**Pocket toy: a triceratops that folds into a racing car**

**Who it is for**
- Children from about five years, who want two toys in one pocket.
- Parents who buy it on impulse. It is a cheap product, so cost matters in every piece.

**What it does**
- Stands as a triceratops and folds by hand into a racing car that rolls freely on four wheels.
- Needs no tools to fold, and nothing comes off.
- Holds each shape by itself, yet a child can fold it: no more than 15 N at a foot.
- Gives light and sound when it is moved, and goes quiet by itself.

**Size and mass**
- As a car: at most 135 mm long, 85 mm wide and 55 mm high.
- At most 120 g with its cell.

**Power**
- One AAA cell, 1.5 V (IEC R03, up to 10.5 mm across and 44.5 mm long).
- A parent changes it with a screwdriver; a child cannot open it by hand.

**Loads**
- A child leans on its back with 50 N, in either shape, and it does not fold.
- Toy safety tests: a 90 N pull on a wheel or a horn, a 0.45 N m twist on a leg, and drops from 850 mm. Nothing may come loose.

**Use**
- Indoors, on floors and tables, folded many times a day.

**Volume and supply**
- 100,000 a year.
- Processes and suppliers are open.

# The design

## What the brief asks of the joints

The 50 N lean sets how firmly the legs must hold. The 15 N limit sets how firmly they may hold. The 90 N pull on a wheel acts along its axle, so it pries at any leg whose pivot lies away from that axle. The 85 mm width must hold the body, four legs and four wheels.

## One body, turned end for end

The animal's head is the car's tail, and its rump is the bonnet. Skull, cabin and bonnet are one shell on a black tub whose front end is the jaw. To fold it, only the legs, frill and horns move. The forelegs become the rear wings, the hind legs the front wings and the frill the spoiler.

| Choice | Alternative | Why it loses |
|---|---|---|
| Wheels ride on the legs | Wheels on the body, legs outside them | 50 mm chest + 2 × (8.4 wheel + 9 leg + 0.8 gaps) = 86.4 mm, over 85 |
| Cell lengthwise in the belly | Cell across the chest | 50 − 44.5 leaves 5.5 mm for both sides' walls, contacts and leg bearings |
| Sprung click in each leg | Friction in the pivot | 0.25 N m ÷ (0.2 × 3.9 mm) = 320 N of clamping, which plastic would creep away from |
| Steel pin and clip at the shoulder | Moulded neck and keeper, as at the hip | It needs 3.3 mm behind the inner bearing and would end at x = 6.1; the cell bay's wall reaches 6.8 |

## Legs that click every 42°

Each leg turns 126°, three steps of 42°. An acetal pawl at 7.5 mm radius drops 0.9 mm into notches with 35° flanks. Its spring gives 18 N in a notch and about 24 N between notches. With friction of 0.2, 24 N × tan(35° + 11°) × 7.5 mm = 0.19 N m. Friction in the pawl's guide brings that to about 0.25 N m, and the journal's to about 0.35. These last two are estimates to be tested.

**Shoulder.** The wheel sits 17.9 mm from the pivot, so the pull makes 90 × 17.9 = 1,610 N mm. Two bearings share it over 15.6 mm: 103 N at the inner one. Where the 4 mm pin leaves the leg, 103 N × 10 mm gives about 165 MPa. ABS of that diameter would break; 23MnB4, hardened as for class 8.8 bolts, yields at 640. In the car, the wheel's load drives the leg into its stop.

**Hip.** The pivot hides behind the wheel, only 2.9 mm from its axle, so prying is small. A moulded journal runs right through both bearings. A forked keeper drops over its neck, and the board shuts it in.

**Stops.** At the shoulder, 0.45 N m on a lug at 4.8 mm mean radius is 94 N on 3.7 mm², or 25 MPa. The hip's lug, further out, sees about 17 MPa. ABS yields near 40.

**Wheels.** Each turns on its own 2 mm pin, so leg friction cannot brake it. With 50 N over one axle, 25 N × 4.45 mm puts 142 MPa into the pin; even soft C10C yields near 200. Pressing the pin to the floor of its hole leaves 0.5 mm of end play.

## Frill and horns on one pin

A 2.5 mm pin passes through frill, horns and brow. One spring inside the skull pushes a keyed sleeve against each horn, and each horn against a washer that stands on the skull. Sleeve and washer cannot spin, so moving the frill does not drag the horns. The frill clicks at both ends of its 97° travel, and the horns at down, half way and up.

A 90 N pull on a horn acts 3.8 mm outside the brow: 342 N mm, or 223 MPa in the pin. It is hardened too.

The horns go down first, then the frill, then the forelegs. If a foreleg goes first, its knee lifts the frill out of its click. That takes 0.14 N m ÷ 7 mm = 20 N at the knee; whether it can jam is to be tried.

## Light, sound and the cell

The AAA cell lies lengthwise, its front end between the shoulder joints, under a door with two tabs and two captive screws. The board sits on the bay. Contacts and slide switch are soldered straight into it. A bought module steps 1.5 V up to 3.3 V. A shake switch wakes the chip, which drives five red lamps and a 15 mm speaker and sleeps after half a minute. Of these, only the speaker is in the model yet; the others, and its socket, must still be placed on the board. The speaker's two wires are the only ones, and none crosses a joint. They have enough slack to lift the shell and unplug them.

## Pieces and how they are made

At 100,000 a year, moulds pay for themselves, and colour comes with the plastic.

| Pieces | Material | Process | What it asks of the shape |
|---|---|---|---|
| Shell, chassis | ABS | Injection moulding, side slides | Leg bores narrow inward, so one slide draws out |
| Legs (left and right tools), wheels, frill, door | ABS | Injection moulding | Draft along the pull; stepped toes; jaws for the hip's neck |
| Face insert, glazing, horns | PC | Injection moulding | Inserts pull straight; horns need slides |
| Pawls, keepers, sleeves, washers | Acetal | Injection moulding | Small, even sections |
| Shoulder and frill pins | 23MnB4 steel | Cold headed, hardened | Knurl only where gripped |
| Wheel pins | C10C steel | Cold headed | Plain shank under the wheel |
| Detent springs, 5 | Spring steel | Coiled | One size everywhere |
| Board | FR4 | Two layers, in panels | Placed parts on top |

Bought: screws, screw retainers, E-clips, contacts, switch, speaker, cell and the parts placed on the board.

## Closing it up

1. Springs and pawls go into the chassis.
2. Each leg, with its wheel and pins already pressed, pushes in and is locked from above by clip or keeper.
3. The board is screwed down and the contacts are soldered.
4. Speaker, glazing and face insert go into the shell. The head's hinge is threaded on a pilot pin, which the frill pin drives out.
5. The shell closes on the tub with five screws from below. Cell and door follow.

For service, two screws free the cell and five more open the body.

## Check against the brief

| Target | Verdict |
|---|---|
| Car within 135 × 85 × 55 mm | Met: about 119.5 × 77.1 × 49.5, over spoiler, pin heads and fins |
| 120 g | Met by estimate: I aim at 90 g, but the pieces add up to about 103 without the board's placed parts; weigh the first samples |
| Folds without tools, nothing comes off | Met: clips, keepers and the frill pin hold all that folds |
| Rolls freely | Clear as drawn, by 0.3 mm on the pins and 0.7 mm in the arches; to be tried |
| 15 N at a foot | Met by estimate: 0.35 N m ÷ 27.5 mm = 13 N at the heel; to be tested |
| 50 N lean, car | Met: 25 N × 2.1 mm = 0.05 N m at each hip, whose click holds about 0.25; over the rear axle, 25 N × 17.9 mm = 0.45 N m on each shoulder's stop, or 25 MPa of 40 |
| 50 N lean, animal | Met by estimate: over the hips the legs lie on their stops; over the shoulders it asks 0.08 N m of clicks that hold 0.25 |
| 90 N pull | Pins have margin; plastic parts and press fits to be tested |
| 0.45 N m twist | Stops have margin; whole leg to be tested |
| 850 mm drop | To be tested with the cell in |
| One AAA, changed with a screwdriver | Met: 10.7 × 47.3 mm of room for 10.5 × 44.5, behind two screws |
| Light and sound, goes quiet | To be tested; the board's parts are still to be placed and the chip's program to be written |
| Folded many times a day | Not shown: the buyer must name a number of folds, and the clicks must still hold after it |
| Cheap | Not costed; pieces, moulds and assembly must be priced before release |

The lean decides how the animal stands. One click short of the hips' stops it would have a livelier stance, on its heels, 13.3 mm ahead of the hips. Right over the hips that makes 25 N × 13.3 mm = 0.33 N m, more than the pawl's own 0.25, and the hip may click back toward the car's shape. So the hind legs stand on their stops, with flat soles. Each heel is then 7.7 mm behind its hip, and the same lean presses the leg onto its stop with 25 N × 7.7 mm = 0.19 N m; the stop is sized for 0.45. Right over the shoulders, the back edges of the foresoles stand 3.2 mm ahead of the pivots: 25 N × 3.2 mm = 0.08 N m, which the click should hold.

Other weak spots:
- The battery door's tabs may slip in a hard drop, and with one screw a child could then get at the cell. Longer tabs would run into the screw well behind them, so a second captive screw holds that end, beside the bay and 12 mm ahead of the tabs. Any nearer, and its cup would not let the door tilt out. The door must still be tried in the 850 mm drop.
- A hard lean on a lowered horn's tip loads a small pad on the temple, by estimate to 24–29 MPa at 50 N. ABS yields near 40; if the pad dents on the first sample, it must be widened.
- The supply path from cell through switch to module must be tried on the first sample.

design.py (build123d, millimetres) builds the pieces and their assembly, and ends with product, the parts list, where each made piece names the folder of its shop programs. Its other words: bodies: what moves as one, the first standing still; joins: how the copies of a body hold; joints: a tree, each at 0 in the pose drawn; after: joints that move first; holds_by: the pair that keeps a setting, or hand, or load; lifted: off the floor for this move; stops: copies that meet at the end of a range; followers: pushed along until they touch; springs: their two ends; cables: drawn only; order: each copy with the way it comes from, and how far; show: about six seconds of the product at work; carries: the load of its use; yearly: how many are made in a year; spec: the ratings, loads, sizes and flows of such a product; turn: leaves its place by turning. Part 1 of 3:

FILE: design.py
import math
from collections import namedtuple
from functools import cache
from itertools import combinations

from build123d import *


# A toy that is folded by hand from a triceratops into a racing car. x runs across it, y from beak to tail.
# The body's pieces are drawn as they stand in the car; each limb is drawn about its own pivot.
# One AAA cell in the belly lights its eyes, nose horn, windscreen and lamps, and sounds a speaker under the roof.

WALL, THIN_WALL = 1.5, 1.2
DRAFT, BORE_DRAFT, SHUT_OFF = 1, 0.7, 3  # degrees; the last where the halves of a mould meet
BEVEL = 0.6  # on the edges of the facets, in place of a round
GAP = 0.4  # between a limb and the body
FIT = 0.15  # round a clear insert and the battery door
LEAD_IN = 0.3  # at the mouths of bores and the ends of journals
X, Y, Z = Vector(1, 0, 0), Vector(0, 1, 0), Vector(0, 0, 1)

# Axes (y, z) and their angles
SHOULDER, BROW = (0, 11), (-9, 28.5)
HIP = (48, 9.5)  # behind the wheel
REAR_AXLE, FRONT_AXLE = (-17.9, 11.5), (50.1, 11.5)
CLICK = 42  # degrees from one notch of a leg to the next
LEG_TRAVEL = 3 * CLICK
FORE_POSE = HIND_POSE = LEG_TRAVEL  # from where the legs lie in the car; the animal stands with all four on their stops
PITCH = 9  # the standing animal carries its head high
FORE_DRAWN = FORE_POSE - PITCH  # the foreleg is drawn with its sole level
FRILL_LEAN, FRILL_TRAVEL = 32, 97
HORN_RISE, HORN_DOWN = 27, 6
HORN_UP = 84

# Body
CHEST_X, WAIST_X = 25, 16.8
BELLY_Z, SEAM_Z, SHELF_Z = 3.6, 16.3, 23.8
TAIL_Y = 83.4
SHELL_BASE, CHASSIS_BASE, FORE_BASE, HIND_BASE = 3, 20, 19, 15.5  # where each piece's facets start, beyond its rim
CHEEK_LINE = [(-22.3, 7.2), (-21, 8.8), (-16.7, 10), (-11.1, 12.6), (-10.7, SEAM_Z), (120, SEAM_Z)]
SHELL_RIM = [(-70, 6.6), (-34, 6.6), (-28, 11.2), (-27.2, 10.8), (-25.8, 8), (-23.8, 7.2), *CHEEK_LINE]
JAW_RIM = [(-70, 7), (-23.8, 7), *CHEEK_LINE]
TEETH = [(-70, 8.6), (-30.8, 8.6), (-30.2, 7.05), (-28.8, 7.05), (-28, 8.8), (-27.2, 8.8), (-26.4, 7.05), (-25, 7.05), (-23, 10.6), (-17, 12.8), (20, 12.8)]
# Tiers: z, then y of the front, and (x, y) of the flank, the corner and the back
SNOUT = [(4, -34.6, (6, -31.6), (12.6, -24.2), (12.6, -15)),
         (9, -34.3, (5.8, -31.2), (12.3, -24), (12.3, -15.2)),
         (13.5, -33, (5.2, -29.9), (11.4, -23.8), (11.4, -15.4)),
         (17.3, -30.8, (4.3, -28.4), (9.2, -24.2), (9.2, -15.6)),
         (20.6, -27.3, (2.6, -26.5), (4.8, -24.6), (4.8, -15.8))]
CABIN = [(14, 43.5, (9.6, 41.2), (WAIST_X + 0.05, 35.3), (WAIST_X + 0.05, -0.6)),
         (30.3, 43, (9.4, 40.8), (16.5, 35), (16.5, -0.3)),
         (43, 19.5, (5.2, 17.4), (9, 11.5), (12, 0.2))]
ROOF_TOP, ROOF_ACROSS, ROOF_ALONG = (12.5, 41.8), 36, 52
# Bonnet: y, half width at the foot, (x, z) of the flank and of the shoulder, z of the crown
BONNET = [(27, 16.5, (16.25, 27), (14.4, 30.6), 32.2),
          (41, 16.5, (16.25, 26.8), (14, 30.6), 32.4),
          (52, 16.5, (16.25, 23.5), (13.6, 28.2), 31.2),
          (63, 16.5, (16.3, 19.4), (12.7, 25.2), 28.4),
          (73, 14.4, (14.2, 18), (11, 22.2), 24.3),
          (85, 8.6, (8.45, 17.4), (7.9, 18.5), 19.1)]
# Facets of the skull and the flanks: their corners (x, y, z) on the animal's left
BEAK_RIDGE = [(1, -35.1, 7.5), (1.1, -34.7, 11), (1.2, -33.6, 14), (1.4, -31.3, 17.2), (2.6, -30.6, 14), (2.6, -32.6, 8)]
FACE = [(8.2, -23, 22.9), (2.5, -25.6, 21.8), (3, -21.5, 25.4), (9, -16, 24.9), (11.6, -13.6, 23.6), (9, -8.6, 24.9), (11.6, -8.6, 23.6)]
FOREHEAD = [(4.8, -4.2, 39.9), (5.2, 5, 40), (4.2, -13.7, 31), (2.3, -21.9, 26), (9.1, -6, 33.8), (9.1, -12, 30), (9.1, 5, 38), (7.4, -19, 25)]
CHEEK = [(8.6, -24.8, 18), (9.6, -21, 19.4), (13.3, -15, 19.2), (12.1, -23.2, 14.6), (14.6, -20.5, 11), (15.3, -15, 15), (13.3, -5, 19.2)]
TEMPLE = [(11.8, -14, 23.4), (14.4, -14.6, 23.2), (16.2, -12.8, 23.2), (16.2, -4, 23.4), (14.9, -15.2, 17)]
TEMPLE_RIBS = [[(15, -14.3, 23.1), (17, -13, 23.1), (17.1, -12.3, 23.1), (16, -11.2, 23.1)], [(18, -11.4, 23.6), (20.2, -11.1, 23.6), (21.2, -9, 23.6), (17.4, -9.6, 23.6)]]
JOWL = [(15.2, -20.6, 10.8), (16.1, -14.7, 16.8), (18.9, -10.2, 17.6), (20.2, -11.3, 15.3), (18, -16.9, 12.8), (13.5, -16.5, 16), (19, -4.5, 17)]
SPIKE = [(18.3, -25.4, 9.5), (11.4, -23.3, 15), (13.1, -26.6, 9.6), (17, -22.6, 9), (14, -20.8, 11.5), (10.8, -25.2, 12.5), (15.3, -24, 12)]
CHEST = [(17.6, -10.9, SHELF_Z), (19.6, -10.3, SHELF_Z), (23.6, -7.2, SHELF_Z), (23.6, 15, SHELF_Z), (24.85, -8, 22.4), (24.85, 15.4, 22.4), (20, -10.4, 22.4)]
SILL = [(20, 4.4, 29.4), (21, 3.6, 28), (19, 14.6, 29.4), (20.4, 15, 27.6), (21, 1.2, 24)]
DOOR = [(24.4, 6.4, 31), (26.2, 6.4, 31), (27.5, 4.2, 26.5), (24, 4.2, 26.5), (27.6, 10, 19), (27, 15.7, 24), (24, 15.7, 24.6), (27.5, 15.6, 18)]
DOOR_FOOT = [(2.4, 28.2), (10.4, SEAM_Z)]  # the edge that the foreleg lies against
# Windows and panels, in plan
WINDSCREEN = [(0, 24.4), (9.4, 18.8), (14.2, 29), (13.4, 33.6), (0, 38.8)]
SIDE_WINDOW, SILL_Z = [(14.2, 1.4), (12, 14), (15.7, 25.5), (17, 25.5), (17, 1.4)], 30.6
LAMP = [(6.5, 71.5), (7, 60), (8.3, 53.3), (10.3, 51.5), (12.2, 53), (11.9, 57.5), (10.8, 61), (8.1, 71)]
VENT = [(8.4, 43.2), (12.6, 40.4), (12.2, 45.8), (10.6, 46)]
BONNET_RIBS = [([(4.6, 46.4), (6.1, 47), (6.3, 58.5), (4.7, 60.5)], 0.55), ([(3, 55.4), (4.4, 54), (5.3, 60), (4.9, 76), (3.1, 76)], 1.05)]  # and their heights
NOSE_HALF, NOSE_FLOOR, NOSE_SET_BACK = 5.7, [(70, 27), (82.8, 18.1)], 0.5  # the channel down the bonnet's nose
SUN_STRIP = [(2.4, 22), (3.4, 26.2), (7.6, 24.6), (9.2, 26.8), (13, 24.2), (10, 17)]  # on the windscreen
ROOF_SLOTS, ROOF_SLOT = [(6, y) for y in (4.6, 8, 11.4, 14.8)], (5.4, 1.1, -25)  # blind: length, width, angle
SOUND_HOLES, SOUND_HOLE = [(0, 7.6), (0, 11), (0, 14.4), (1.9, 9.3), (1.9, 12.7)], 1.2
EYE = [(-22, 20), (-21.2, 22), (-15.8, 22.9), (-14.6, 21.6), (-14.6, 20)]
NOSE_HORN = [(1.4, -31.2, 22.6), (1.3, -30.4, 23.5), (1.3, -29, 23.2), (2.9, -26.2, 20.6), (1.6, -25.4, 21.4), (2.6, -29.6, 19), (1.5, -31.3, 17)]
NOSE_HOLE = [(1.75, -31.6), (2.95, -29.75), (3.25, -26.05), (1.8, -25.05)]
# Facets of the chassis: their lowest corners
JAW = [(1.4, -28.6, 4.2), (1.6, -29.4, 6.6), (7.4, -24, 3.9), (9.4, -25.4, 6.8), (13.4, -17, BELLY_Z), (16, -17.8, 8), (17.6, -10.4, 4.2), (19, -11.2, 9), (17.6, -3, BELLY_Z)]
JAW_PLATE = [(9.9, -25.2, 6.4), (7.6, -23, 5.2), (14.8, -19.4, 5.8), (17.6, -15.6, 7.4), (19.3, -12.8, 11), (16.6, -18, 8.4), (15, -12.8, 6.6)]
TUB = [(19.4, -10, BELLY_Z), (20, -10.8, 4.4), (24, -7.4, BELLY_Z), (24.8, -8, 4.4), (24, 14.6, BELLY_Z), (24.8, 15.4, 4.4)]
WAIST = [(15.8, 9, BELLY_Z), (16.6, 9, 4.4), (15.8, 60.4, BELLY_Z), (16.6, 61.2, 4.4), (5, 64.5, BELLY_Z), (6, 66.5, 11)]
TAIL = [(16.3, 56, 12), (16.3, 63, 12.5), (14.2, 73, 13.2), (9.3, TAIL_Y - 0.1, 14.6), (6, 74, 11.5), (8, 56, 8.5), (8, TAIL_Y - 0.6, 13.8)]
PANEL_DEEP = 0.4

# Body screws for plastics: two in the throat, one in the tail, and two that also carry the glazing
THROAT_SCREW, TAIL_SCREW = (15, -6.9, 15), (0, 70, 16.5)  # x, y, and z where the bosses meet
GLAZING_SCREWS = [(0, 21, 32.2), (0, 47, 22.4)]  # the first is reached through the cell's bay
SCREWS = [THROAT_SCREW, (-THROAT_SCREW[0], *THROAT_SCREW[1:]), TAIL_SCREW, *GLAZING_SCREWS]
SCREW_D, SCREW_LONG, SCREW_HEAD_D, SCREW_HEAD_HIGH = 2.3, 8, 4.4, 1.9
PILOT_D, PILOT_DEEP, CLEAR_D, BOSS_D, SOCKET_PLAY = 1.9, 7.5, 2.7, 4.8, 0.4
WELL_D, WELL_WALL, SOCKET_DEEP, TAIL_BOSS_Z = 4.8, 1.2, 0.8, 10
GLAZING = [(0, 17), (5, 17), (5, 27), (10.6, 32), (12.9, 38), (12.7, 47), (12.1, 57), (9, 73), (5.2, 73), (5.2, 53), (0, 53)]
GLAZING_THICK, PANE_THICK, PANE_SUNK, COLLAR_D = 1.45, 2.8, 0.3, 7.5
RIB_THICK, RIB_Z = 1.1, 12.5
KEEL_X, KEEL_YS = 14.8, (9.5, 15)  # carries the waist's wall on into the chest

# Light and sound. The cell lies above a screwed door; the board lies on its bay, and takes the tags of both contacts
# and the pins of the switch. Places and sizes
CELL_D, CELL_LONG, CELL_PIP = 10.3, 44.3, (3.7, 1.2)  # IEC R03 (AAA); the bay takes its largest size, 10.5 x 44.5
BAY_HALF, BAY_YS, BAY_TOP, CELL_Z = 5.6, (-7.5, 41.1), 16, 10.5
CONTACT, CONTACT_TAG, CONTACT_PIP = (9, 9, 0.3), (1.6, 19.6), 0.7  # wide, high, thick; the tag's width and top
CONTACT_RIB = (3.8, 0.6, 1.35, 7)  # x of its edge, its faces from the bay's end, and z of its tip
HATCH_HALF, HATCH_THICK, HATCH_SCREW, HATCH_CUP_D = 6.5, 1.7, (0, -12.4, 5.7), 6.8  # z under the screw's head
HATCH_SCREWS = [HATCH_SCREW, (10.8, 30, HATCH_SCREW[2])]  # the second is beside the bay, as near the tabs as lets the door tilt out
HATCH_TAB_XS, HATCH_TAB = (3, 5.6), (1.6, 1.1)  # how far a tab lies on the floor, and its thickness
HATCH_RIB_XS, HATCH_RIB_Z = (4.5, 5.5), 7.2  # on the door, each side of the cell
HATCH_LAND, HATCH_PAD = 1.2, 5  # the door is cored out between its ribs but for a land under the cell, and a pad at each end
SHORT_SCREW_LONG, RETAINER = 6, (4.6, 0.5)
BOARD = [(0, -9.4), (9, -9.4), (9, -3), (13.6, 1), (13.6, 60), (0, 60)]
BOARD_Z, BOARD_THICK, BOARD_SCREWS, BOARD_WELL_D = BAY_TOP + THIN_WALL, 1.2, [(9.2, 15), (-9.2, 37)], 8
TAG_SLOT, PIN_HOLE_D = (2, 0.7), 0.9
SWITCH_AT, SWITCH_BODY, SWITCH_KNOB = (-11, 25), (3.7, 8.6, 3.6), (1.5, 9)
SWITCH_PINS, SWITCH_TRAVEL, SWITCH_RECESS = (-2.5, 0, 2.5), 2, (5.4, 11, 7.4)  # the recess: wide, long, and z of its floor
SPEAKER_AT, SPEAKER_D, SPEAKER_RIM, SPEAKER_MAGNET = (0, 9.2, 38.4), 15, 2, (8, 1.6)
SPEAKER_SOCKET = (0, 3)  # on the board

# The joint of each leg: a long journal in two bearings of the chassis, a lug for both end stops, and a sprung acetal
# pawl that sits in one of four notches of the leg's ring
# The spring presses with 18 N in a notch and 24 N on a land, and so also takes up the journal's play. With friction 0.2
# on the pawl, the pawl alone lets go at 0.25 N m; with the journal's friction it is 0.35, or 10 to 13 N at the foot
JOURNAL_D, JOURNAL_PLAY, BEARING_D, BEARING_THICK = 7.85, 0.15, 10.8, 2.4
RING_IN, RING_OUT = 6.1, 8.3
RAMP, NOTCH_DEEP, NOTCH_RS = 35, 0.9, (5.7, 9.4)
PAWL_R, PAWL_D, PAWL_LONG, PAWL_PLAY, PAWL_WALL = 7.5, 4.6, 5.8, 0.2, 0.9
NOSE_HIGH, NOSE_WIDE, NOSE_TIP, KEY = 1.2, 2.6, 0.6, (1.4, 0.8)  # the key: wide and high
SPRING_D, SPRING_WIRE, SPRING_COILS, SPRING_FREE, SPRING_FITTED = 4.4, 0.7, 8, 13, 10  # 6 N/mm
STOP_WIDE, STOP_LONG = 32, 2.4  # its width in degrees
# Pivot, x of the wall, x of the inner faces of its two bearings, angles of pawl and lug in the car, the lug's radius
LegJoint = namedtuple("LegJoint", "pivot wall bearings pawl_at stop_at stop_r")
SHOULDER_JOINT = LegJoint(SHOULDER, CHEST_X, (9.4, 19.4), -22, 144, 5.6)  # the lug is on the leg
HIP_JOINT = LegJoint(HIP, WAIST_X, (7.6, 14.4), -10, 170, 8)  # the lug is on the chassis
LEG_JOINTS = [SHOULDER_JOINT, HIP_JOINT]
SHOULDER_BULKHEAD_Y, HIP_COLLAR = -4.6, 2.5
# A foreleg's steel pin goes in from outside, and has an E-clip (DIN 6799, 3.2) behind the inner bearing
CLIP_GROOVE_D, CLIP_D, CLIP_THICK, CLIP_MOUTH = 3.2, 7, 0.6, 2.7
# A hind leg's journal is grooved for a forked keeper, which the board holds down
NECK_D, FLANGE_LONG, KEEPER_WIDE, KEEPER_THICK, KEEPER_PLAY = 5, 1.8, 7.8, 1.5, 0.2
HIP_CORE_D, HIP_CORE_OFF = 2.6, 1.1
# Pins: shank, its length, head, its height. Their knurls go into holes that are GRIP under the shank.
# Rolling raises the knurl 0.1 a side, so its crests bite 0.23; the pins are drawn plain
SHOULDER_PIN, WHEEL_PIN, FRILL_PIN = (4, 22.2, 6, 1.2), (2, 16, 4, 0.8), (2.5, 47.4, 3.4, 0.8)
GRIP, END_PLAY, PIN_PLAY = 0.03, 0.25, 0.3
SHOULDER_HOLE_D, SHOULDER_HOLE_X = 3.9, 24.6  # its waist, from which it opens by half a degree each way
FRILL_PIN_X = -23.3  # under its head
# One pin runs through frill, horns and brow. On it a spring in the skull presses a keyed sleeve on each horn, and the horn
# a washer on the frill's knuckle. Sleeve and washer cannot turn, so no part drags another along. The sleeve's ridge
# clicks into the horn at 0.07 N m, and the knuckles' ridges into the washers at 0.14 N m, upright and in the car
BROW_XS, BROW_BOSS_D = (5.6, 9.3), 8.8
SLEEVE_D, SLEEVE_CUP, RIDGE_HIGH, RIDGE_TIP = 6.4, 1, 0.45, 0.4
WASHER_DROP, WASHER_SEAT_WIDE = 3.75, 5.6  # from the pin to the washer's foot, and the pad under it

# Wheel: (x, radius) from its back
WHEEL_D, WHEEL_WIDE, WHEEL_X, HUB_LONG = 24, 8.4, 29.9, 7.6
WHEEL_FACE = [(7.9, 10.3), (7.9, 9.4), (WHEEL_WIDE, 9.1), (WHEEL_WIDE, 5.9), (6, 5.4), (6, 4.7), (6.7, 4.55), (6.7, 3.75), (6, 3.6), (6, 2.9), (HUB_LONG, 2.6)]
WHEEL_BACK = [(0, 2.3), (4.6, 2.45), (4.6, 6.5), (6.7, 7.2), (6.7, 9.2), (5.6, 10.3), (0, 10.5)]
TREADS, TREAD_DEEP, SPOKES, RIM_LUGS = 24, 0.45, 6, 3

# Wheel arches: (x, radius) from the lip inward
ARCH_R, ARCH_X = WHEEL_D / 2 + 0.7, WHEEL_X - 0.8
FORE_ARCH = [(37, 14.3), (33, 14.9), (28, 16.2), (18, 17.8)]
HIND_ARCH = [(36.8, 14.3), (32, 15.1), (26, 16.2), (14, 16.8)]
AXLE_BOSS_D, AXLE_DIMPLE = 5, (3.2, 0.2)  # across and deep, in the boss's end

# Foreleg: corners (x, y, z) about the shoulder
FORE_RIM = [(CHEST_X + GAP, 40), (CHEST_X + GAP, -19.6), (21, -22.6), (21, -60)]  # (x, z)
THIGH = [(29.8, -3.2, 6.1), (32.4, -4.5, -0.5), (33.2, -6.8, -4.3), (28.9, -9.8, -3.2), (26.5, -11.5, -3.4), (26.5, -6.4, 4), (34.4, -4.8, -9.6), (26.5, -10.8, -10), (32, 3.5, 1), (32.6, 1, -6), (30.6, 1.5, 6)]
SHIN = [(32, -6.6, -5), (32.6, -7.4, -17), (32.6, -7.7, -24), (29, -9.8, -8), (27, -10.3, -20), (30.4, -9.4, -24), (32, 1, -5), (32, -1.5, -30), (31, -8.4, -30)]
KNEE = [(31.1, -9, -6.8), (30.3, -13.2, -9), (30.4, -13.4, -12.3), (33.4, -8.2, -16.5), (27, -14, -9), (27, -14, -12.3), (27, -10.4, -16), (27, -9.5, -6.4), (32.4, -3, -8), (32.4, -3, -16)]
ANKLE = [(33.4, -9.8, -21.6), (32.4, -10.6, -27.6), (32.8, -3, -27), (27, -11, -23.6), (27, -9.4, -20.6), (32.4, -3, -20), (32, -5, -31)]
FORE_SOLE = -35.4
FORE_FOOT = [(32.6, -9.6, -27), (32.6, -11.4, FORE_SOLE), (32.6, -3, FORE_SOLE), (31.7, 0.6, -31), (32.6, -2.6, -26), (32, -2.6, -24)]
FORE_TOE = [(-6, -27.4), (-10.8, -27.4), (-13.3, -29.8), (-13.9, -32.8), (-12.8, -35.1), (-6, -35.1)]
FORE_TOE_TOPS, FORE_TOE_STEP = (32.4, 28.4, 24.7), (-0.75, 0.5)  # steps between the toes in place of grooves
FORE_SLOT = [(-8.8, -30.3), (-2.6, -30.3), (-4, -32.6), (-8.8, -32.6)]
SKIRT_FRONT = [(27.5, -3.6, 8.6), (32.6, -3, 7.6), (34.7, 1.9, 7), (32, 4.3, 9.1), (27, 4.4, 9.5), (33.4, -2.6, 5.6), (34.7, 1.8, 5)]
SKIRT_REAR = [(34.9, 2, 6.8), (32, 4.2, 9), (35.5, 9.6, -1), (35, 8.2, -2.3), (34.7, 1.2, 5), (32, 10.5, -0.7), (32, 9, -2.5)]
SKIRT_STEP = [(33.7, 8.6, -2), (33.6, 2, 6), (32.6, -3, 5.8), (32.6, 2.8, -3.8), (31, -0.6, -3)]
FORE_PLATE = [(15.8, -9.8), (17.4, -13.2), (17.2, -17), (15.2, -20), (10.4, -23.4), (-5, -23.4), (-5, -1), (7, -1)]
FORE_HEEL = [(12.4, -15), (9.3, -31.7), (4.5, -31.1), (-5, -26), (-5, -15)]
FORE_ARCH_ENDS = [(37.2, -1, -8), (37.2, 5.8, -31), (33.5, 3, -3.4), (28.5, 8.9, -32.4), (28.5, 7.6, -33.8), (37.2, -14, -10), (37.2, -14, -35)]
INSTEP = [(27.6, -2.6, -32.6), (27.6, -0.3, -29.7), (27.6, 1, -27), (30.4, -8.7, -25), (30.4, -9, -29.6), (30.4, -4.6, -29.6), (30.4, -4.6, -25)]  # its hollow
SHOULDER_RECESS_D, SHOULDER_RECESS_X = 6.8, 29.8
SHOULDER_PAD_R, SHOULDER_PAD_X = 8.6, 27.9
FORE_WEB = [(0, 4), (8.6, 7.5), (16, 5.5)]  # from the journal toward the wheel's boss: how far, and half its width

# Hind leg: corners (x, y, z) about the hip, as it lies in the car
HIND_RIM = [(WAIST_X + GAP, -60), (WAIST_X + GAP, 10), (19, 26), (19, 60)]  # (x, y)
WING = [(15, [(26.6, 7.3), (17, 15.8), (4, 20.2), (-7, 19.8), (-20, 13)]),
        (23, [(24.8, 7.1), (15.8, 14.8), (4, 18.9), (-6.6, 18.6), (-19.6, 12.6)]),
        (29, [(22.2, 6.9), (14.4, 13.2), (3.6, 16.6), (-6, 16.4), (-18.6, 11.6)]),
        (33, [(15.8, 6.7), (10.8, 10.8), (3, 13.2), (-4.6, 12.8), (-11, 9)])]
WING_FOOT = 2.5
WING_NOTCH, WING_NOTCH_Z = [(16, 2), (19.6, 3.8), (20.6, 8), (20.6, 13.6), (17, 16.6)], 11  # in its inner edge, in plan
BUMPER = [(31.2, 21.6, 8.2), (20, 26.6, 7.9), (33.2, 18.2, 1), (33.4, 12, -5), (31.4, 21.2, -4.6), (20, 26.4, -4), (32.8, 12.6, 8.2)]
BUMPER_CREASE = [(30.6, 23.4, 4.4), (20, 28.3, 2.2), (31, 20.6, 6.9), (20, 26.2, 6.6), (32.2, 20.2, 0.2), (20, 26.2, -1), (32.2, 17.6, 4)]
INTAKE = [(17.4, -0.1), (20.6, -0.9), (20.4, -2.2), (18.6, -2.2)]
BUMPER_LIP = [(35, 14.2, -6.3), (35, 14.2, -3.4), (32.3, 23.2, -2.6), (32.6, 23.8, -5.4), (20.4, 30.2, -4.5), (20.4, 30.2, -1.5), (34.6, 17, -3)]
HIND_HEEL = [(29.1, -16.3, 15.3), (30.6, -21.7, 11.5), (31.8, -21.7, 5.5), (33.4, -14.4, 4.4), (31.8, -9, 12), (29.9, -24, 1.6), (32.4, -9, -0.3), (30.6, -19, -0.3)]
HIND_FOOT = [(28.4, -20.1, 18.2), (28.9, -12, 13), (29.2, -27.1, 4.9), (29.4, -26.4, 2.2), (29.5, -19.6, 0.2), (29.6, -16, 5)]  # it stands a hair lower at the heel, which presses the leg onto its stop
HIND_TOE = [(-19.7, 19.1), (-18.5, 19.6), (-11.7, 14.8), (-14.7, 9.8), (-21.9, 13.2)]
HIND_TOE_TOPS, HIND_TOE_STEP = (28.2, 24.6, 21), (0.25, 0.65)  # likewise
HIND_PLATE = [(-16, 0.6), (-5, -5.6), (20, -5.2), (20, 5), (14, 10), (-16, 10)]
HIP_RIBS = (135, 225, 315)  # from the journal to the ring
HIND_ARCH_ENDS = [(37, -15, 4), (37, 18, 2.5), (34, -15, 0.3), (33.6, 20, -3), (37, -18, 22), (37, 22, 22)]

# Frill: about its pin, z along the fins
FRILL_EDGE = [(0, 29.6), (10, 28.4), (19.2, 25.2)]
FRILL_ARCH, FRILL_POST = [(0, 14.6), (7.5, 13.8), (14.6, 11.6)], [(16.6, 9.6), (16.6, 4.8), (17.5, 4), (17.5, 1)]
DISH_SAG, DISH_Y, DISH_LEAN = 1.4, -1.3, 0.07  # of its face
RIM_WIDE, RIM_HIGH = 1.7, 1.1
FRILL_BOSS = [(0, 0.4, 24.6), (8, 0, 22.6), (15.4, -0.9, 16), (0, -1.1, 18.6), (7, -1.3, 17.8), (0, -1.2, 12), (6, -1.1, 12), (12.5, -0.9, 14)]
SPOILER_RIDGE = [(0, 2.8, 28.4), (0, 3.2, 21), (11, 2.3, 19), (16, 0.9, 16.4), (0, 2, 17.4), (16, 1.2, 24)]
FIN_TIP = (8, 31.4)
# If a foreleg is folded first, its knee meets the tip of the fin's heel, 7 from the pin, and lifts the frill out of its click.
FIN_OUTER = [FIN_TIP, (4.8, 29.5), (3.8, 21.4), (5.1, 17.5), (0.8, 8.3), (1.3, 3.8), (4.4, 0.9), (6.4, -3.1), (8, -3.2), (12.2, -0.2), (10.8, 4.5), (12.1, 20)]
FIN_INNER = [FIN_TIP, (-1.8, 25.4), (-1.4, 22), (-1.4, 11), (-2.2, 2), (2.4, 0.6), (6.4, 5), (12.2, 21.8)]
# The web of a fin: y of its front, and z at its front and at its back
FIN_WEB = [(7.2, 31, 31), (8.4, 28.5, 28.5), (8.4, 21.5, 21.5), (6.4, 19, 19), (4.6, 9, 8.1), (1.3, 6.8, 5.9), (1.8, 3.8, 3.8), (2.9, 1.8, 1.8)]
FIN_INNER_X, FIN_X, FIN_FLARE, FIN_PARTING = 18.4, 30.2, 0.075, 8
KNUCKLE_D, KNUCKLE_X = 7.2, (17.5, 24.2)
KNUCKLE_POINT, KNUCKLE_POINT_X = (3, -3.4), 21.2  # its outer half is drawn to a point

# Horn: about its pin, its underside level
HORN_X, HORN_BASE, HORN_LONG = 13.1, -5.7, 23.2
HORN_HUB_D, HORN_HUB_HALF, HORN_WALL, HORN_SOLID, HORN_GROOVE_LEAN = 6.2, 3, 1.4, 5, 35  # it is solid for 5 from the pin
HORN_HALF, HORN_TOP, HORN_TIP = (2.75, 2.5), (1.6, -1.3), 4  # at the root and at the tip; length of the round tip
HORN_ROOT = [(2.8, -4.4, 0.8), (2.2, -3.2, 2.6), (2.2, 1.8, 3.2), (2.8, 3.3, 1), (2.8, -2, 2.2)]
HORN_TAB = [(1.3, -0.9, 7.2), (1.3, 1.6, 7.9), (1.9, 2.8, 6), (1.9, -1.7, 5)]
HORN_RIM = [(-40, HORN_BASE), (-3.3, HORN_BASE), (1.5, -3.2), (3.6, -1), (20, -1)]
HORN_STOP_XS, HORN_STOP_LONG = (9.4, 14.6), 2.2  # on the temple, under its root


# Shapes that several pieces are built from

def slope(angle):
    return math.tan(math.radians(angle))


def turned(point, angle):
    """A point (y, z) turned about x."""
    c, s = math.cos(math.radians(angle)), math.sin(math.radians(angle))
    return point[0] * c - point[1] * s, point[0] * s + point[1] * c


def both(points):
    """The points, and their like on the other side of the middle."""
    return [*points, *((-p[0], *p[1:]) for p in reversed(points) if p[0])]


def pair(*shapes):
    return [copy for shape in shapes for copy in (shape, shape.mirror(Plane.YZ))]


def level(outline, x):
    """An outline (y, z) as corners at x."""
    return [(x, *p) for p in outline]


def prism(outline, axis, start, end):
    """A polygon in the other two coordinates, drawn out along an axis."""
    k = list(axis).index(1)
    face = Face(Wire.make_polygon([(*p[:k], start, *p[k:]) for p in outline]))
    return Solid.extrude(face, axis * (end - start))


def rod(at, d, start, end, draft=0.0):
    """A cylinder along x about (y, z), d across at its start; it narrows by draft."""
    plane, length = Plane((start, *at), z_dir=X * math.copysign(1, end - start)), abs(end - start)
    return Solid.make_cone(d / 2, d / 2 - length * slope(draft), length, plane) if draft else Solid.make_cylinder(d / 2, length, plane)


def post(at, d, start, end, draft=0.0):
    """The same along z, about (x, y)."""
    return rod((at[1], -at[0]), d, start, end, draft).rotate(Axis.Y, -90)


def sector(radii, angles, start, end):
    """Part of a ring about x, between two radii and two angles; it narrows by DRAFT."""
    first, last = angles
    with BuildPart() as part:
        with BuildSketch(Plane.YZ.offset(start)):
            with BuildLine():
                for r in radii:
                    ThreePointArc(*(turned((r, 0), angle) for angle in (first, (first + last) / 2, last)))
                for angle in angles:
                    Line(*(turned((r, 0), angle) for r in radii))
            make_face()
        extrude(amount=end - start, dir=X, taper=DRAFT)
    return part.solid()


def cuboid(xs, ys, zs):
    return Solid.make_box(*(b - a for a, b in (xs, ys, zs)), Plane((xs[0], ys[0], zs[0])))


def lead_in(at, d, mouth, inward):
    """The chamfer at the mouth of a bore along x; inward: 1 or -1."""
    return rod(at, d + 2 * LEAD_IN + 0.2, mouth - 0.1 * inward, mouth + (LEAD_IN + 0.1) * inward, 45)


def wedge(tip_x, tip_wide, high, ys):
    """A detent's tooth or notch, which points along x and runs along y. high is negative if it points to -x."""
    tip, root = tip_wide / 2, tip_wide / 2 + abs(high) / slope(RAMP)
    return prism([(tip_x - high, -root), (tip_x, -tip), (tip_x, tip), (tip_x - high, root)], Y, *ys)


def notch(face, deep, tip_wide, ys):
    """The notch in a face at x that a tooth seats in with both flanks, clear of its floor. deep is negative toward -x."""
    clear = math.copysign(0.1, deep)
    return wedge(face + deep + clear, tip_wide - 2 * abs(clear) / slope(RAMP), deep + 2 * clear, ys)


def keyed(d, start, end, angle, grow=0.0, draft=0.0):
    """A round slider along x with a key at that angle; with grow, the bore for it."""
    wide, high = KEY[0] / 2 + grow, d / 2 + KEY[1] + grow
    lean = abs(end - start) * slope(draft)
    key = hull([(x, y, z) for x, less in ((start, 0), (end, lean)) for y in (0, high - less) for z in (less - wide, wide - less)])
    return rod((0, 0), d + 2 * grow, start, end, draft).fuse(key).rotate(Axis.X, angle)


def below(rim, reach=100):
    """All that lies under a parting line (y, z)."""
    return prism([*rim, (rim[-1][0], -reach), (rim[0][0], -reach)], X, -reach, reach)


def hull(corners):
    with BuildPart() as lump:
        ConvexPolyhedron(corners)
    return lump.solid()


def outlines(planes):
    """The outline of each face of the convex body behind these planes (normal, distance)."""
    faces = []
    for normal, distance in planes:
        on = Plane(normal * distance, z_dir=normal)
        ring = [tuple(on.from_local_coords((u, v, 0))) for u, v in ((-300, -300), (300, -300), (300, 300), (-300, 300))]
        for other, limit in planes:
            if other is not normal and ring:
                a, b, c = other
                high, kept = [a * p[0] + b * p[1] + c * p[2] - limit for p in ring], []
                for p, q, hp, hq in zip(ring, ring[1:] + ring[:1], high, high[1:] + high[:1]):
                    kept += [p] * (hp <= 1e-7)
                    if min(hp, hq) < -1e-7 and max(hp, hq) > 1e-7:
                        kept.append(tuple(u + (v - u) * hp / (hp - hq) for u, v in zip(p, q)))
                ring = kept
        faces.append([p for p, q in zip(ring, ring[1:] + ring[:1]) if math.dist(p, q) > 1e-5])
    return faces


def block(corners, pull, foot, inset=0.0, bevel=BEVEL):
    """A faceted lump with these corners, on drafted sides that run back against the pull to the level foot.
    Its edges are bevelled. With inset: the room that a wall of that thickness leaves in it."""
    corners, base, planes = [Vector(p) for p in corners], foot * sum(pull), []
    for face in hull(corners + [p - pull * (p.dot(pull) - base) for p in corners]).faces():
        normal = face.normal_at()
        if abs(normal.dot(pull)) < slope(DRAFT):
            normal = ((normal - pull * normal.dot(pull)).normalized() + pull * slope(DRAFT)).normalized()
        if normal.dot(pull) > 0 and all((normal - n).length > 1e-4 for n, _ in planes):
            planes.append((normal, max(normal.dot(p) for p in corners) - inset))
    floor = [(-pull, inset - base)]
    if bevel and not inset:
        for ((m, _), a), ((n, _), b) in combinations(zip(planes, outlines(planes + floor)), 2):
            edge = [p for p in a if any(math.dist(p, q) < 1e-4 for q in b)]
            if len(edge) == 2 and math.dist(*edge) > 2 * bevel and m.get_angle(n) > 25:
                between = (m + n).normalized()
                planes = planes + [(between, between.dot(Vector(edge[0])) - bevel / 2 * slope(min(m.get_angle(n), 100) / 2))]
    return Solid(Shell([Face(Wire.make_polygon(ring)) for ring in outlines(planes + floor) if len(ring) > 2])).fix()


def closed(curve, *corners):
    """A curve, closed by straight lines from its end through the corners to its start."""
    ring = [curve @ 1, *corners, curve @ 0]
    return Wire([curve, *(Edge.make_line(p, q) for p, q in zip(ring, ring[1:]))])


@cache
def tiers(name, inset=0.0):
    """The snout or the cabin: a loft upward through plans with a bowed front. With inset: the room inside."""
    wires = []
    for z, front, flank, corner, back in {"snout": SNOUT, "cabin": CABIN}[name]:
        way, z = math.copysign(inset, front - back[1]), z - 0.7 * inset
        bow = [(0, front - way, z), (flank[0] - inset / 2, flank[1] - way * 0.9, z), (corner[0] - inset, corner[1] - way * 0.6, z)]
        bow = Edge.make_spline([Vector(-x, y, z) for x, y, z in bow[:0:-1]] + [Vector(p) for p in bow])
        wires.append(closed(bow, *both([(back[0] - inset, back[1] + way, z)])))
    return Solid.make_loft(wires, ruled=name == "cabin")


@cache
def cabin(inset=0.0):
    y, z = ROOF_TOP
    edge = z - inset - ROOF_ACROSS + math.sqrt(ROOF_ACROSS ** 2 - 20 ** 2)
    over = Face(closed(Edge.make_three_point_arc((-20, y, edge), (0, y, z - inset), (20, y, edge)), (20, y, 70), (-20, y, 70)))
    axis = Axis((0, y, z - ROOF_ALONG), X)
    return tiers("cabin", inset).cut(Solid.revolve(over.rotate(axis, -24), 48, axis)).solid()


@cache
def bonnet(inset=0.0):
    wires = []
    for y, foot, flank, shoulder, crown in BONNET:
        x, z = shoulder[0] - inset * 0.6, shoulder[1] - inset
        top = Edge.make_three_point_arc((-x, y, z), (0, y, crown - inset * 1.05), (x, y, z))
        wires.append(closed(top, *both([(flank[0] - inset, y, flank[1] - inset * 0.6), (foot - inset, y, 12 - inset)])))
    start, end = BONNET[0][0] + 1 + inset, TAIL_Y - inset
    return Solid.make_loft(wires).intersect(prism([(start, 0), (end + 0.8, 0), (end - 1.2, 40), (start + 1, 40)], X, -30, 30))[0]


def windscreen(gap=0.0):
    top, corner, side, foot, front = WINDSCREEN
    with BuildPart() as pane:
        with BuildSketch(Plane.XY.offset(28)):
            with BuildLine():
                ThreePointArc((-corner[0], corner[1]), top, corner)
                Polyline(corner, side, foot)
                ThreePointArc(foot, front, (-foot[0], foot[1]))
                Polyline(*((-x, y) for x, y in (foot, side, corner)))
            make_face()
            if gap:
                offset(amount=-gap, kind=Kind.INTERSECTION)
        extrude(amount=20, taper=BORE_DRAFT if gap else 0)
    return pane.solid()


def lamps(gap=0.0):
    with BuildPart() as lenses:
        with BuildSketch(Plane.XY.offset(21)):
            Polygon(*LAMP[::-1], align=None)
            Polygon(*VENT, align=None)
            if gap:
                offset(amount=-gap, kind=Kind.INTERSECTION)
        extrude(amount=12, dir=Z, taper=BORE_DRAFT if gap else 0)
    return pair(*lenses.solids())


# The body: shell, chassis and the two clear inserts

def nose_channel(inset=0.0):
    (y, z), (end, low), half = *NOSE_FLOOR, NOSE_HALF + inset
    floor = [(y - 1, z - 1.2 * inset), (y, z - 1.2 * inset), (end - inset, low - 0.5 * inset), (TAIL_Y - NOSE_SET_BACK + 0.1 - inset, 7)]
    return prism(both([(half - 0.4, 8), (half + 0.6, 30)]), Y, y, 90).cut(below(floor))


def shell_form(inset=0.0):
    """Skull, cabin and bonnet as one solid; with inset, the room inside."""
    with BuildPart() as form:
        add(cabin(inset))
        add(bonnet(inset).cut(nose_channel(inset)))
        add(tiers("snout", inset))
        for corners in (FACE, FOREHEAD, CHEEK, TEMPLE, JOWL, CHEST, SILL):
            add(block(both(corners), Z, SHELL_BASE, inset))
    return form.part


def under_shell():
    (y, _), (end, _) = DOOR_FOOT
    return below(SHELL_RIM).fuse(*pair(prism([*DOOR_FOOT, (end, 0), (y, 0)], X, CHEST_X + 0.15, 100)))


def eye_windows():
    return pair(prism(EYE, X, 6, 20))


def brow_bore():
    """For the left click sleeve."""
    inner, outer = BROW_XS
    return Pos(0, *BROW) * keyed(SLEEVE_D, inner - 0.5, outer + 0.6, 0, JOURNAL_PLAY / 2, -BORE_DRAFT).fuse(lead_in((0, 0), SLEEVE_D + JOURNAL_PLAY, outer, -1))


def washer_seat():
    """The sloping pad on which a click washer's foot slides."""
    wide, drop = WASHER_SEAT_WIDE / 2, WASHER_DROP + 0.08
    top = about(BROW, [turned((y, -drop), WASHER_TURN) for y in (-wide, wide)])
    return block([(x, y, z) for x in (WASHER_X - 0.7, KNUCKLE_X[0]) for y, z in top], Z, SHELF_Z - 1, bevel=0)


def horn_stop():
    """The pad on which a horn's root lies flat when it is right down."""
    heel, back = (Vector(0, *turned(p, HORN_DOWN - HORN_RISE)) + Vector(0, *BROW) - Z * 0.05 for p in HORN_RIM[1:3])
    top = (heel, heel + (back - heel).normalized() * HORN_STOP_LONG)
    return block([corner + X * x for x in HORN_STOP_XS for corner in top], Z, SHELL_BASE, bevel=0)


def speaker_seat():
    """A ledge under the roof, and a rim that centres the speaker; open toward the glazing's collar."""
    z, back = SPEAKER_AT[2], SPEAKER_AT[1] + SPEAKER_D / 2 - 0.4
    rim = post(SPEAKER_AT, SPEAKER_D + 2.4, z - SPEAKER_RIM, 43, -DRAFT)
    room = [post(SPEAKER_AT, SPEAKER_D + 0.2, z, z - 3, -DRAFT), post(SPEAKER_AT, SPEAKER_D - 2, z - 1, 44, DRAFT)]
    return rim.cut(*room, prism([(back - 0.2, 30), (back + 0.1, 45), (30, 45), (30, 30)], X, -20, 20))


def make_shell():
    """The yellow top: skull, cabin and bonnet, hollow and open below."""
    bosses = [post((x, y), BOSS_D, z, z + 9, -DRAFT) for x, y, z in SCREWS]
    with BuildPart() as shell:
        add(shell_form())
        add(block(both(BEAK_RIDGE), Z, SHELL_BASE))
        add(pair(block(SPIKE, Z, SHELL_BASE), block(DOOR, Z, SHELL_BASE), washer_seat(), horn_stop()))
        add(pair(rod(BROW, BROW_BOSS_D, *BROW_XS), block([(x, BROW[0] + side * (BROW_BOSS_D / 2 + 0.02), BROW[1]) for x in (BROW_XS[0], BROW_XS[1] + 0.02) for side in (-1, 1)], Z, SHELF_Z - 1, bevel=0)))
        add(pair(*(block(corners, Z, SHELL_BASE) for corners in TEMPLE_RIBS)))
        for outline, high in BONNET_RIBS:
            for strip in pair(prism(outline, Z, 18, 40)):
                add(bonnet(-high).intersect(strip))
        for panel in pair(prism(SIDE_WINDOW, Z, SILL_Z, 45)):
            add(panel.cut(cabin(PANEL_DEEP)), mode=Mode.SUBTRACT)
        with BuildPart(mode=Mode.SUBTRACT):
            add(shell_form(WALL))
            # Screw bosses, the speaker's seat and the bearings of the click sleeves
            add([*bosses, speaker_seat()], mode=Mode.SUBTRACT)
            round_seat = about(BROW, [turned((BROW_BOSS_D / 2, 0), angle) for angle in range(180, 361, 30)] + [(5.2, -1.2), (5.2, 0)])
            add(pair(block([*level(round_seat, BROW_XS[0]), *level(round_seat, BROW_XS[1] - 0.6)], -Z, 38, bevel=0)), mode=Mode.SUBTRACT)
        add(under_shell().cut(*bosses), mode=Mode.SUBTRACT)
        add([post((x, y), PILOT_D, z, z + PILOT_DEEP, BORE_DRAFT) for x, y, z in SCREWS], mode=Mode.SUBTRACT)
        add([windscreen(), *lamps(), prism(both(NOSE_HOLE), Z, 8, 30)], mode=Mode.SUBTRACT)
        add(eye_windows() + pair(brow_bore()), mode=Mode.SUBTRACT)
        with BuildPart(mode=Mode.SUBTRACT):
            with BuildSketch(Plane.XY.offset(SPEAKER_AT[2])):
                with Locations(*ROOF_SLOTS):
                    SlotOverall(*ROOF_SLOT)
                mirror(about=Plane.YZ)
            extrude(amount=5, dir=Z)
            add(cabin(PANEL_DEEP), mode=Mode.SUBTRACT)
        with BuildSketch(Plane.XY.offset(SPEAKER_AT[2])):
            with Locations(*both(SOUND_HOLES)):
                Rectangle(SOUND_HOLE, SOUND_HOLE, rotation=45)
        extrude(amount=5, dir=Z, mode=Mode.SUBTRACT)
    return shell.part


def chassis_form(inset=0.0):
    with BuildPart() as form:
        for corners in (JAW, TUB, WAIST, TAIL):
            add(block(both(corners), -Z, CHASSIS_BASE, inset))
    return form.part


def about(pivot, points):
    return [(pivot[0] + y, pivot[1] + z) for y, z in points]


def journal_end(joint):
    """x of the inner end of a leg's moulded journal."""
    return joint.bearings[1] if joint is SHOULDER_JOINT else joint.bearings[0] - KEEPER_THICK - FLANGE_LONG


def journal(joint, start, end, grow=0.0):
    """A length of a leg's tapered journal, about its pivot; with grow, of the bore for it."""
    return rod((0, 0), JOURNAL_D + grow + 2 * (start - journal_end(joint)) * slope(BORE_DRAFT), start, end, -BORE_DRAFT)


def pawl_centre(joint):
    return about(joint.pivot, [turned((PAWL_R, 0), joint.pawl_at)])[0]


def pawl_back(joint):
    """x of the pawl's back, as it sits in a notch."""
    return joint.wall + GAP + NOTCH_DEEP - NOSE_HIGH - PAWL_LONG


def joint_bores(joint):
    """What a slide forms for one leg: the bearings' bores, the pawl's pocket, and at the shoulder the track of the stop lug."""
    (inner, outer), x, shoulder = joint.bearings, joint.wall, joint is SHOULDER_JOINT
    mouth = x - 0.1 if shoulder else x + HIP_COLLAR
    bore = journal(joint, (outer if shoulder else inner) - 0.5, x + 4, JOURNAL_PLAY)
    bores = [bore, lead_in((0, 0), bore.bounding_box().size.Z - 0.1, mouth, -1)]
    if shoulder:
        first, d, face = joint.stop_at - STOP_WIDE / 2, SHOULDER_PIN[0] + JOURNAL_PLAY, inner + BEARING_THICK
        # The way from the outer bearing to the inner one is as wide as the inner one's lead-in, so that the slide draws out
        way_in = [rod((0, 0), d + 2 * LEAD_IN, face, end, draft) for end, draft in ((face - LEAD_IN, 45), (outer, -BORE_DRAFT))]
        bores += [rod((0, 0), d, inner - 0.5, outer, -BORE_DRAFT), *way_in,
                  sector((2, joint.stop_r + 0.25), (first, first + STOP_WIDE + LEG_TRAVEL), x + 0.1, x - STOP_LONG - GAP)]
    guide, floor = pawl_back(joint) - NOTCH_DEEP - 0.5, pawl_back(joint) - SPRING_FITTED
    pocket = keyed(PAWL_D, guide, x + 4, joint.pawl_at + 90, PAWL_PLAY / 2 - 0.03, -BORE_DRAFT).fuse(rod((0, 0), PAWL_D + 0.1, guide, floor, 0.5))
    return [Pos(0, *joint.pivot) * bore for bore in bores] + [Pos(0, *pawl_centre(joint)) * pocket]


def rib(xs, ys, top=RIB_Z):
    return block([(x, y, top) for x in xs for y in ys], Z, BELLY_Z, bevel=0)


def pedestal(at, r, xs):
    """A boss along x about (y, z), with a faceted top, that stands on the chassis's floor."""
    crown = about(at, [turned((r / math.cos(math.radians(15)), 0), angle) for angle in range(15, 180, 30)])
    return block([*level(crown, xs[0]), *level(crown, xs[1])], Z, BELLY_Z, bevel=0)


def joint_bosses(joint):
    """Inside the tub, for one leg: both bearings, what ties them together, and the housing of pawl and spring."""
    (y, z), (inner, outer), x, r = joint.pivot, joint.bearings, joint.wall - 1, BEARING_D / 2 - 0.15
    centre, guide = pawl_centre(joint), pawl_back(joint) - NOTCH_DEEP - 0.5 - PAWL_WALL
    housing = PAWL_D / 2 + PAWL_PLAY / 2 + PAWL_WALL
    bosses = [pedestal(joint.pivot, r, (outer, x)), pedestal(joint.pivot, r, (inner + 2 * r * slope(DRAFT), inner + BEARING_THICK)),
              pedestal(centre, housing, (max(pawl_back(joint) - SPRING_FITTED - THIN_WALL, -0.5), x)),
              pedestal(about(centre, [turned((0, 2 * KEY[1]), joint.pawl_at)])[0], housing - 0.5, (guide, x))]
    if joint is SHOULDER_JOINT:
        bulkhead = rib((BAY_HALF + 0.6, x), (y + SHOULDER_BULKHEAD_Y - RIB_THICK / 2, y + SHOULDER_BULKHEAD_Y + RIB_THICK / 2))
        return [*bosses, bulkhead, rib((joint.wall - STOP_LONG - GAP - 1, x), (y - 2 * r, y), z + r)]  # the last closes the track of the lug
    return [*bosses, rib((inner + 1, x), (y - r + 0.2, y + r - 0.2), z - 2)]


def bay(grow=0.0):
    """The room for the cell, open below; with grow, its walls."""
    corners = [(x, y, BAY_TOP + grow) for x in (-BAY_HALF - grow, BAY_HALF + grow) for y in (BAY_YS[0] - grow, BAY_YS[1] + grow)]
    return block(corners, Z, BELLY_Z if grow else 0, bevel=0)


def hatch_form(grow=0.0, foot=BELLY_Z):
    """The battery door's plate, the cups for its screws, and the ear that carries the second; with grow, the rebate for it."""
    (front, rear), half, top = BAY_YS, HATCH_HALF + grow, BELLY_Z + HATCH_THICK
    plan = [(half, rear + 0.8 + grow), (half, front - 0.8 - grow), (HATCH_CUP_D / 2 + grow, HATCH_SCREW[1])]
    cups = [post(at, HATCH_CUP_D + 2 * grow, at[2] + 1, foot, -DRAFT) for at in HATCH_SCREWS]
    (ear_x, ear_y, _), ear_half = HATCH_SCREWS[1], HATCH_CUP_D / 2 - 0.4 + grow
    ear = block([(x, ear_y + side * ear_half, top) for x in (HATCH_HALF - 1, ear_x) for side in (-1, 1)], Z, foot, bevel=0)
    return block([(x, y, top) for x, y in both(plan)], Z, foot, bevel=0).fuse(ear, *cups)


def hatch_windows():
    """In the bay's back wall, for the door's two tabs."""
    (inner, outer), rear = HATCH_TAB_XS, BAY_YS[1]
    corners = [(x, y, BELLY_Z + WALL + HATCH_TAB[1] + 0.5) for x in (inner - 0.2, outer + 0.2) for y in (rear - 1, rear + THIN_WALL + 0.3)]
    return pair(block(corners, Z, 0, bevel=0))


def switch_recess(grow=0.0):
    (x, y), (wide, long, top) = SWITCH_AT, SWITCH_RECESS
    return block([(x + i * (wide / 2 + grow), y + k * (long / 2 + grow), top + grow) for i in (-1, 1) for k in (-1, 1)], Z, BELLY_Z if grow else 0, bevel=0)


TAG_YS = (BAY_YS[0] + CONTACT[2] / 2, BAY_YS[1] - CONTACT[2] / 2)


def tag_slots():
    return [cuboid((-TAG_SLOT[0] / 2, TAG_SLOT[0] / 2), (y, y + 1), (BAY_TOP - 1, BOARD_Z + 0.1)) for y in (BAY_YS[0], BAY_YS[1] - 1)]


def contact_ribs():
    """They hold each contact to its wall. At the plus end they stand beyond the pip, so that a reversed cell does not touch it."""
    edge, back, face, tip = CONTACT_RIB
    return pair(*(block([(x, end + inward * y, tip) for x in (edge, BAY_HALF + 0.5) for y in (back, face)], -Z, BAY_TOP + 0.5, bevel=0) for end, inward in zip(BAY_YS, (1, -1))))


def well_foot(screw):
    return TAIL_BOSS_Z + 0.8 if screw == TAIL_SCREW else BAY_TOP + 0.4 if screw == GLAZING_SCREWS[0] else BELLY_Z + 0.8

def make_chassis():
    """The black tub, whose front end is the lower jaw. It carries all four legs, the cell and the board."""
    hatch_top = HATCH_SCREW[2] + 1
    with BuildPart() as chassis:
        add(chassis_form())
        add([block(both(JAW_PLATE), -Z, CHASSIS_BASE), post(TAIL_SCREW, WELL_D + 2 * WELL_WALL + 0.4, TAIL_BOSS_Z, 14, -DRAFT)])
        add(block(both([(NOSE_HALF - 0.1, y, SEAM_Z + 1) for y in (TAIL_Y - NOSE_SET_BACK, 90)]), Z, 13, bevel=0), mode=Mode.SUBTRACT)
        with BuildPart(mode=Mode.SUBTRACT):
            add(chassis_form(WALL))
            add(pair(rib((KEEL_X, KEEL_X + RIB_THICK), KEEL_YS)), mode=Mode.SUBTRACT)
            (x, y), (_, long, top) = SWITCH_AT, SWITCH_RECESS
            add(rib((-WAIST_X, -BAY_HALF), (y - long / 2 - THIN_WALL, y + long / 2 + THIN_WALL), top + THIN_WALL), mode=Mode.SUBTRACT)
            for joint in LEG_JOINTS:
                add(pair(*joint_bosses(joint)), mode=Mode.SUBTRACT)
        add(below(JAW_RIM), mode=Mode.INTERSECT)
        # The cell's bay, the seat of its door, and the bosses for the door's screws; the front one also carries the face insert
        add([bay(THIN_WALL), rib((-HATCH_HALF - 1.3, HATCH_HALF + 1.3), (HATCH_SCREW[1], BAY_YS[1] + 1), BELLY_Z + HATCH_THICK + THIN_WALL)])
        add(rib((-1.8, 1.8), (BAY_YS[1], GLAZING_SCREWS[1][1]), BAY_TOP))
        (ear_x, ear_y, _), seat_half = HATCH_SCREWS[1], HATCH_CUP_D / 2 + 0.9
        add(rib((BAY_HALF, ear_x), (ear_y - seat_half, ear_y + seat_half), BELLY_Z + HATCH_THICK + THIN_WALL))
        add([post(at, HATCH_CUP_D + 2.4, hatch_top + RETAINER[1] + THIN_WALL, BELLY_Z + 0.8, -DRAFT) for at in HATCH_SCREWS])
        add([post(at, BOSS_D, TEETH[-1][1] - 0.05, hatch_top, -DRAFT) for at in HATCH_SCREWS])
        add([post(at, BOSS_D, BOARD_Z, BELLY_Z + 0.8, -BORE_DRAFT) for at in BOARD_SCREWS])
        add([bay(), hatch_form(FIT, 0), *hatch_windows(), *tag_slots(), switch_recess()], mode=Mode.SUBTRACT)
        add(contact_ribs())
        add([post(at, RETAINER[0] + 0.3, hatch_top - 1, hatch_top + RETAINER[1] + 0.1) for at in HATCH_SCREWS], mode=Mode.SUBTRACT)
        add([post(at, PILOT_D, hatch_top, 14, 0.5) for at in HATCH_SCREWS], mode=Mode.SUBTRACT)
        add([post(at, PILOT_D, BOARD_Z, BELLY_Z + 3, 0.5) for at in BOARD_SCREWS], mode=Mode.SUBTRACT)
        with BuildSketch(Plane.XY.offset(SWITCH_RECESS[2] - 1)):
            with Locations(SWITCH_AT):
                Rectangle(SWITCH_KNOB[0] + 0.9, SWITCH_KNOB[0] + SWITCH_TRAVEL + 0.9)
        extrude(amount=THIN_WALL + 1.1, mode=Mode.SUBTRACT)
        # Screw wells, each with a socket that locates the shell's boss
        for x, y, z in SCREWS:
            add(post((x, y), WELL_D + 2 * WELL_WALL, z + SOCKET_DEEP, well_foot((x, y, z)), -BORE_DRAFT))
            add(post((x, y), WELL_D, z - WELL_WALL, 0, -BORE_DRAFT), mode=Mode.SUBTRACT)
            add(post((x, y), BOSS_D + SOCKET_PLAY, z, z + 2, -2), mode=Mode.SUBTRACT)
            add(post((x, y), CLEAR_D, z - 2, z + 1), mode=Mode.SUBTRACT)
        # The collars and stop lugs of the hips, and the bores of all four joints
        x, at = HIP_JOINT.wall, HIP_JOINT.stop_at
        lug = sector((BEARING_D / 2 - 0.6, HIP_JOINT.stop_r), (at - STOP_WIDE / 2, at + STOP_WIDE / 2), x - 1, x + STOP_LONG)
        add(pair(rod(HIP, BEARING_D + 0.4, x - 1.4, x + HIP_COLLAR, DRAFT), Pos(0, *HIP) * lug))
        for joint in LEG_JOINTS:
            add(pair(*joint_bores(joint)), mode=Mode.SUBTRACT)
    return chassis.part


def make_battery_door():
    """Two tabs hook over the chassis's floor at its back."""
    (front, rear), floor, (long, thick) = BAY_YS, BELLY_Z + WALL + 0.05, HATCH_TAB
    root = rear + THIN_WALL
    tip = root + 0.3 + long
    tab = [(rear - 1.6, BELLY_Z + 1), (root, BELLY_Z + 1), (root, floor), (tip, floor), (tip, floor + thick - 0.3), (tip - 0.5, floor + thick), (rear - 0.3, floor + thick), (rear - 1.6, floor - 0.2)]
    crest = [(front + 0.2, floor), (front + 2.2, HATCH_RIB_Z), (rear - 2.6, HATCH_RIB_Z), (rear, floor + thick - 0.2)]
    pocket = [(x, y, BELLY_Z + THIN_WALL) for x in (HATCH_LAND / 2, HATCH_RIB_XS[0]) for y in (front + HATCH_PAD, rear - HATCH_PAD)]
    with BuildPart() as door:
        add(hatch_form())
        add(pair(block(pocket, -Z, HATCH_RIB_Z, bevel=0)), mode=Mode.SUBTRACT)
        add(pair(prism(tab, X, *HATCH_TAB_XS)))
        add(pair(block([(x, y, z) for x in HATCH_RIB_XS for y, z in crest], Z, BELLY_Z + 1, bevel=0)))
        add([post(at, WELL_D, at[2], 0, -DRAFT) for at in HATCH_SCREWS], mode=Mode.SUBTRACT)
        add([post(at, CLEAR_D, 0, 10) for at in HATCH_SCREWS], mode=Mode.SUBTRACT)
    return door.part


def insert_form(inset=0.0):
    """The face insert lines the snout and the eyes; inset counts from its outside."""
    with BuildPart() as form:
        add(tiers("snout", WALL + FIT + inset))
        add(block(both(FACE), Z, SHELL_BASE, WALL + FIT + inset))
        add(block(both(NOSE_HORN), Z, 11, inset))
    return form.part


def make_face_insert():
    """Nose horn, eyes and teeth in one clear moulding."""
    with BuildPart() as insert:
        add(insert_form())
        add(insert_form(THIN_WALL), mode=Mode.SUBTRACT)
        add(below(TEETH), mode=Mode.SUBTRACT)
    return insert.part


def under_glazing(drop=GLAZING_THICK):
    return Pos(0, 0, -drop) * cabin(WALL + FIT).fuse(bonnet(WALL + FIT))


def under_pane(drop=GLAZING_THICK):
    return Pos(0, 0, -drop) * cabin(PANE_SUNK)


def make_glazing():
    """Windscreen, lamps and vents, which stand on one clear sheet under the bonnet."""
    with BuildPart() as glazing:
        add([cabin(WALL + FIT), bonnet(WALL + FIT)])
        with BuildSketch(Plane.XY.offset(18)):
            Polygon(*both(GLAZING), align=None)
        extrude(amount=24, dir=Z, taper=BORE_DRAFT, mode=Mode.INTERSECT)
        add(cabin(PANE_SUNK).intersect(windscreen(FIT))[0].cut(under_pane(PANE_THICK)))
        for strip in pair(prism(SUN_STRIP, Z, 28, 45)):
            add(cabin().intersect(windscreen(FIT))[0].intersect(strip)[0].cut(under_pane(1)))
        for lens in lamps(FIT):
            add(bonnet(PANE_SUNK).intersect(lens))
        # A collar at each end of the windscreen stands on a well of the chassis
        collars = [post((x, y), COLLAR_D, z + SOCKET_DEEP, 42, -DRAFT) for x, y, z in GLAZING_SCREWS]
        add([under_glazing().cut(*collars), *under_pane().intersect(windscreen(FIT + THIN_WALL))], mode=Mode.SUBTRACT)
        add([post((x, y), BOSS_D + SOCKET_PLAY, z + SOCKET_DEEP, 45, -DRAFT) for x, y, z in GLAZING_SCREWS], mode=Mode.SUBTRACT)
    return glazing.part


# Legs and wheels

FORE_HUB = turned((REAR_AXLE[0] - SHOULDER[0], REAR_AXLE[1] - SHOULDER[1]), FORE_DRAWN)
HIND_HUB = (FRONT_AXLE[0] - HIP[0], FRONT_AXLE[1] - HIP[1])
WHEEL_PIN_X = WHEEL_X + HUB_LONG + END_PLAY  # under its head
AXLE_HOLE_X = WHEEL_PIN_X - WHEEL_PIN[1]  # the pin is pressed to this floor, which leaves the wheel its end play
AXLE_BOSS_X = AXLE_HOLE_X - THIN_WALL


def arch(hub, flare, ends, inset=0.0):
    """A wheel arch: a flared drum about the hub, ended by the facets of a block."""
    (lip, r), (root, foot) = flare[0], flare[-1]
    with BuildPart() as drum:
        with BuildSketch(Plane.XY):
            with BuildLine():
                Polyline((root, foot - inset), (root, 0), (lip - inset, 0), (lip - inset, r - inset - 0.5), (lip - inset - 0.6, r - inset))
                Spline((lip - inset - 0.6, r - inset), *((x, radius - inset) for x, radius in flare[1:]))
            make_face()
        revolve(axis=Axis.X)
    form = (Pos(0, *hub) * drum.solid()).intersect(block(ends, X, root + 1 + inset, inset, 0))[0]
    return form.cut(rod(hub, 60, ARCH_X - inset, 45)) if inset else form
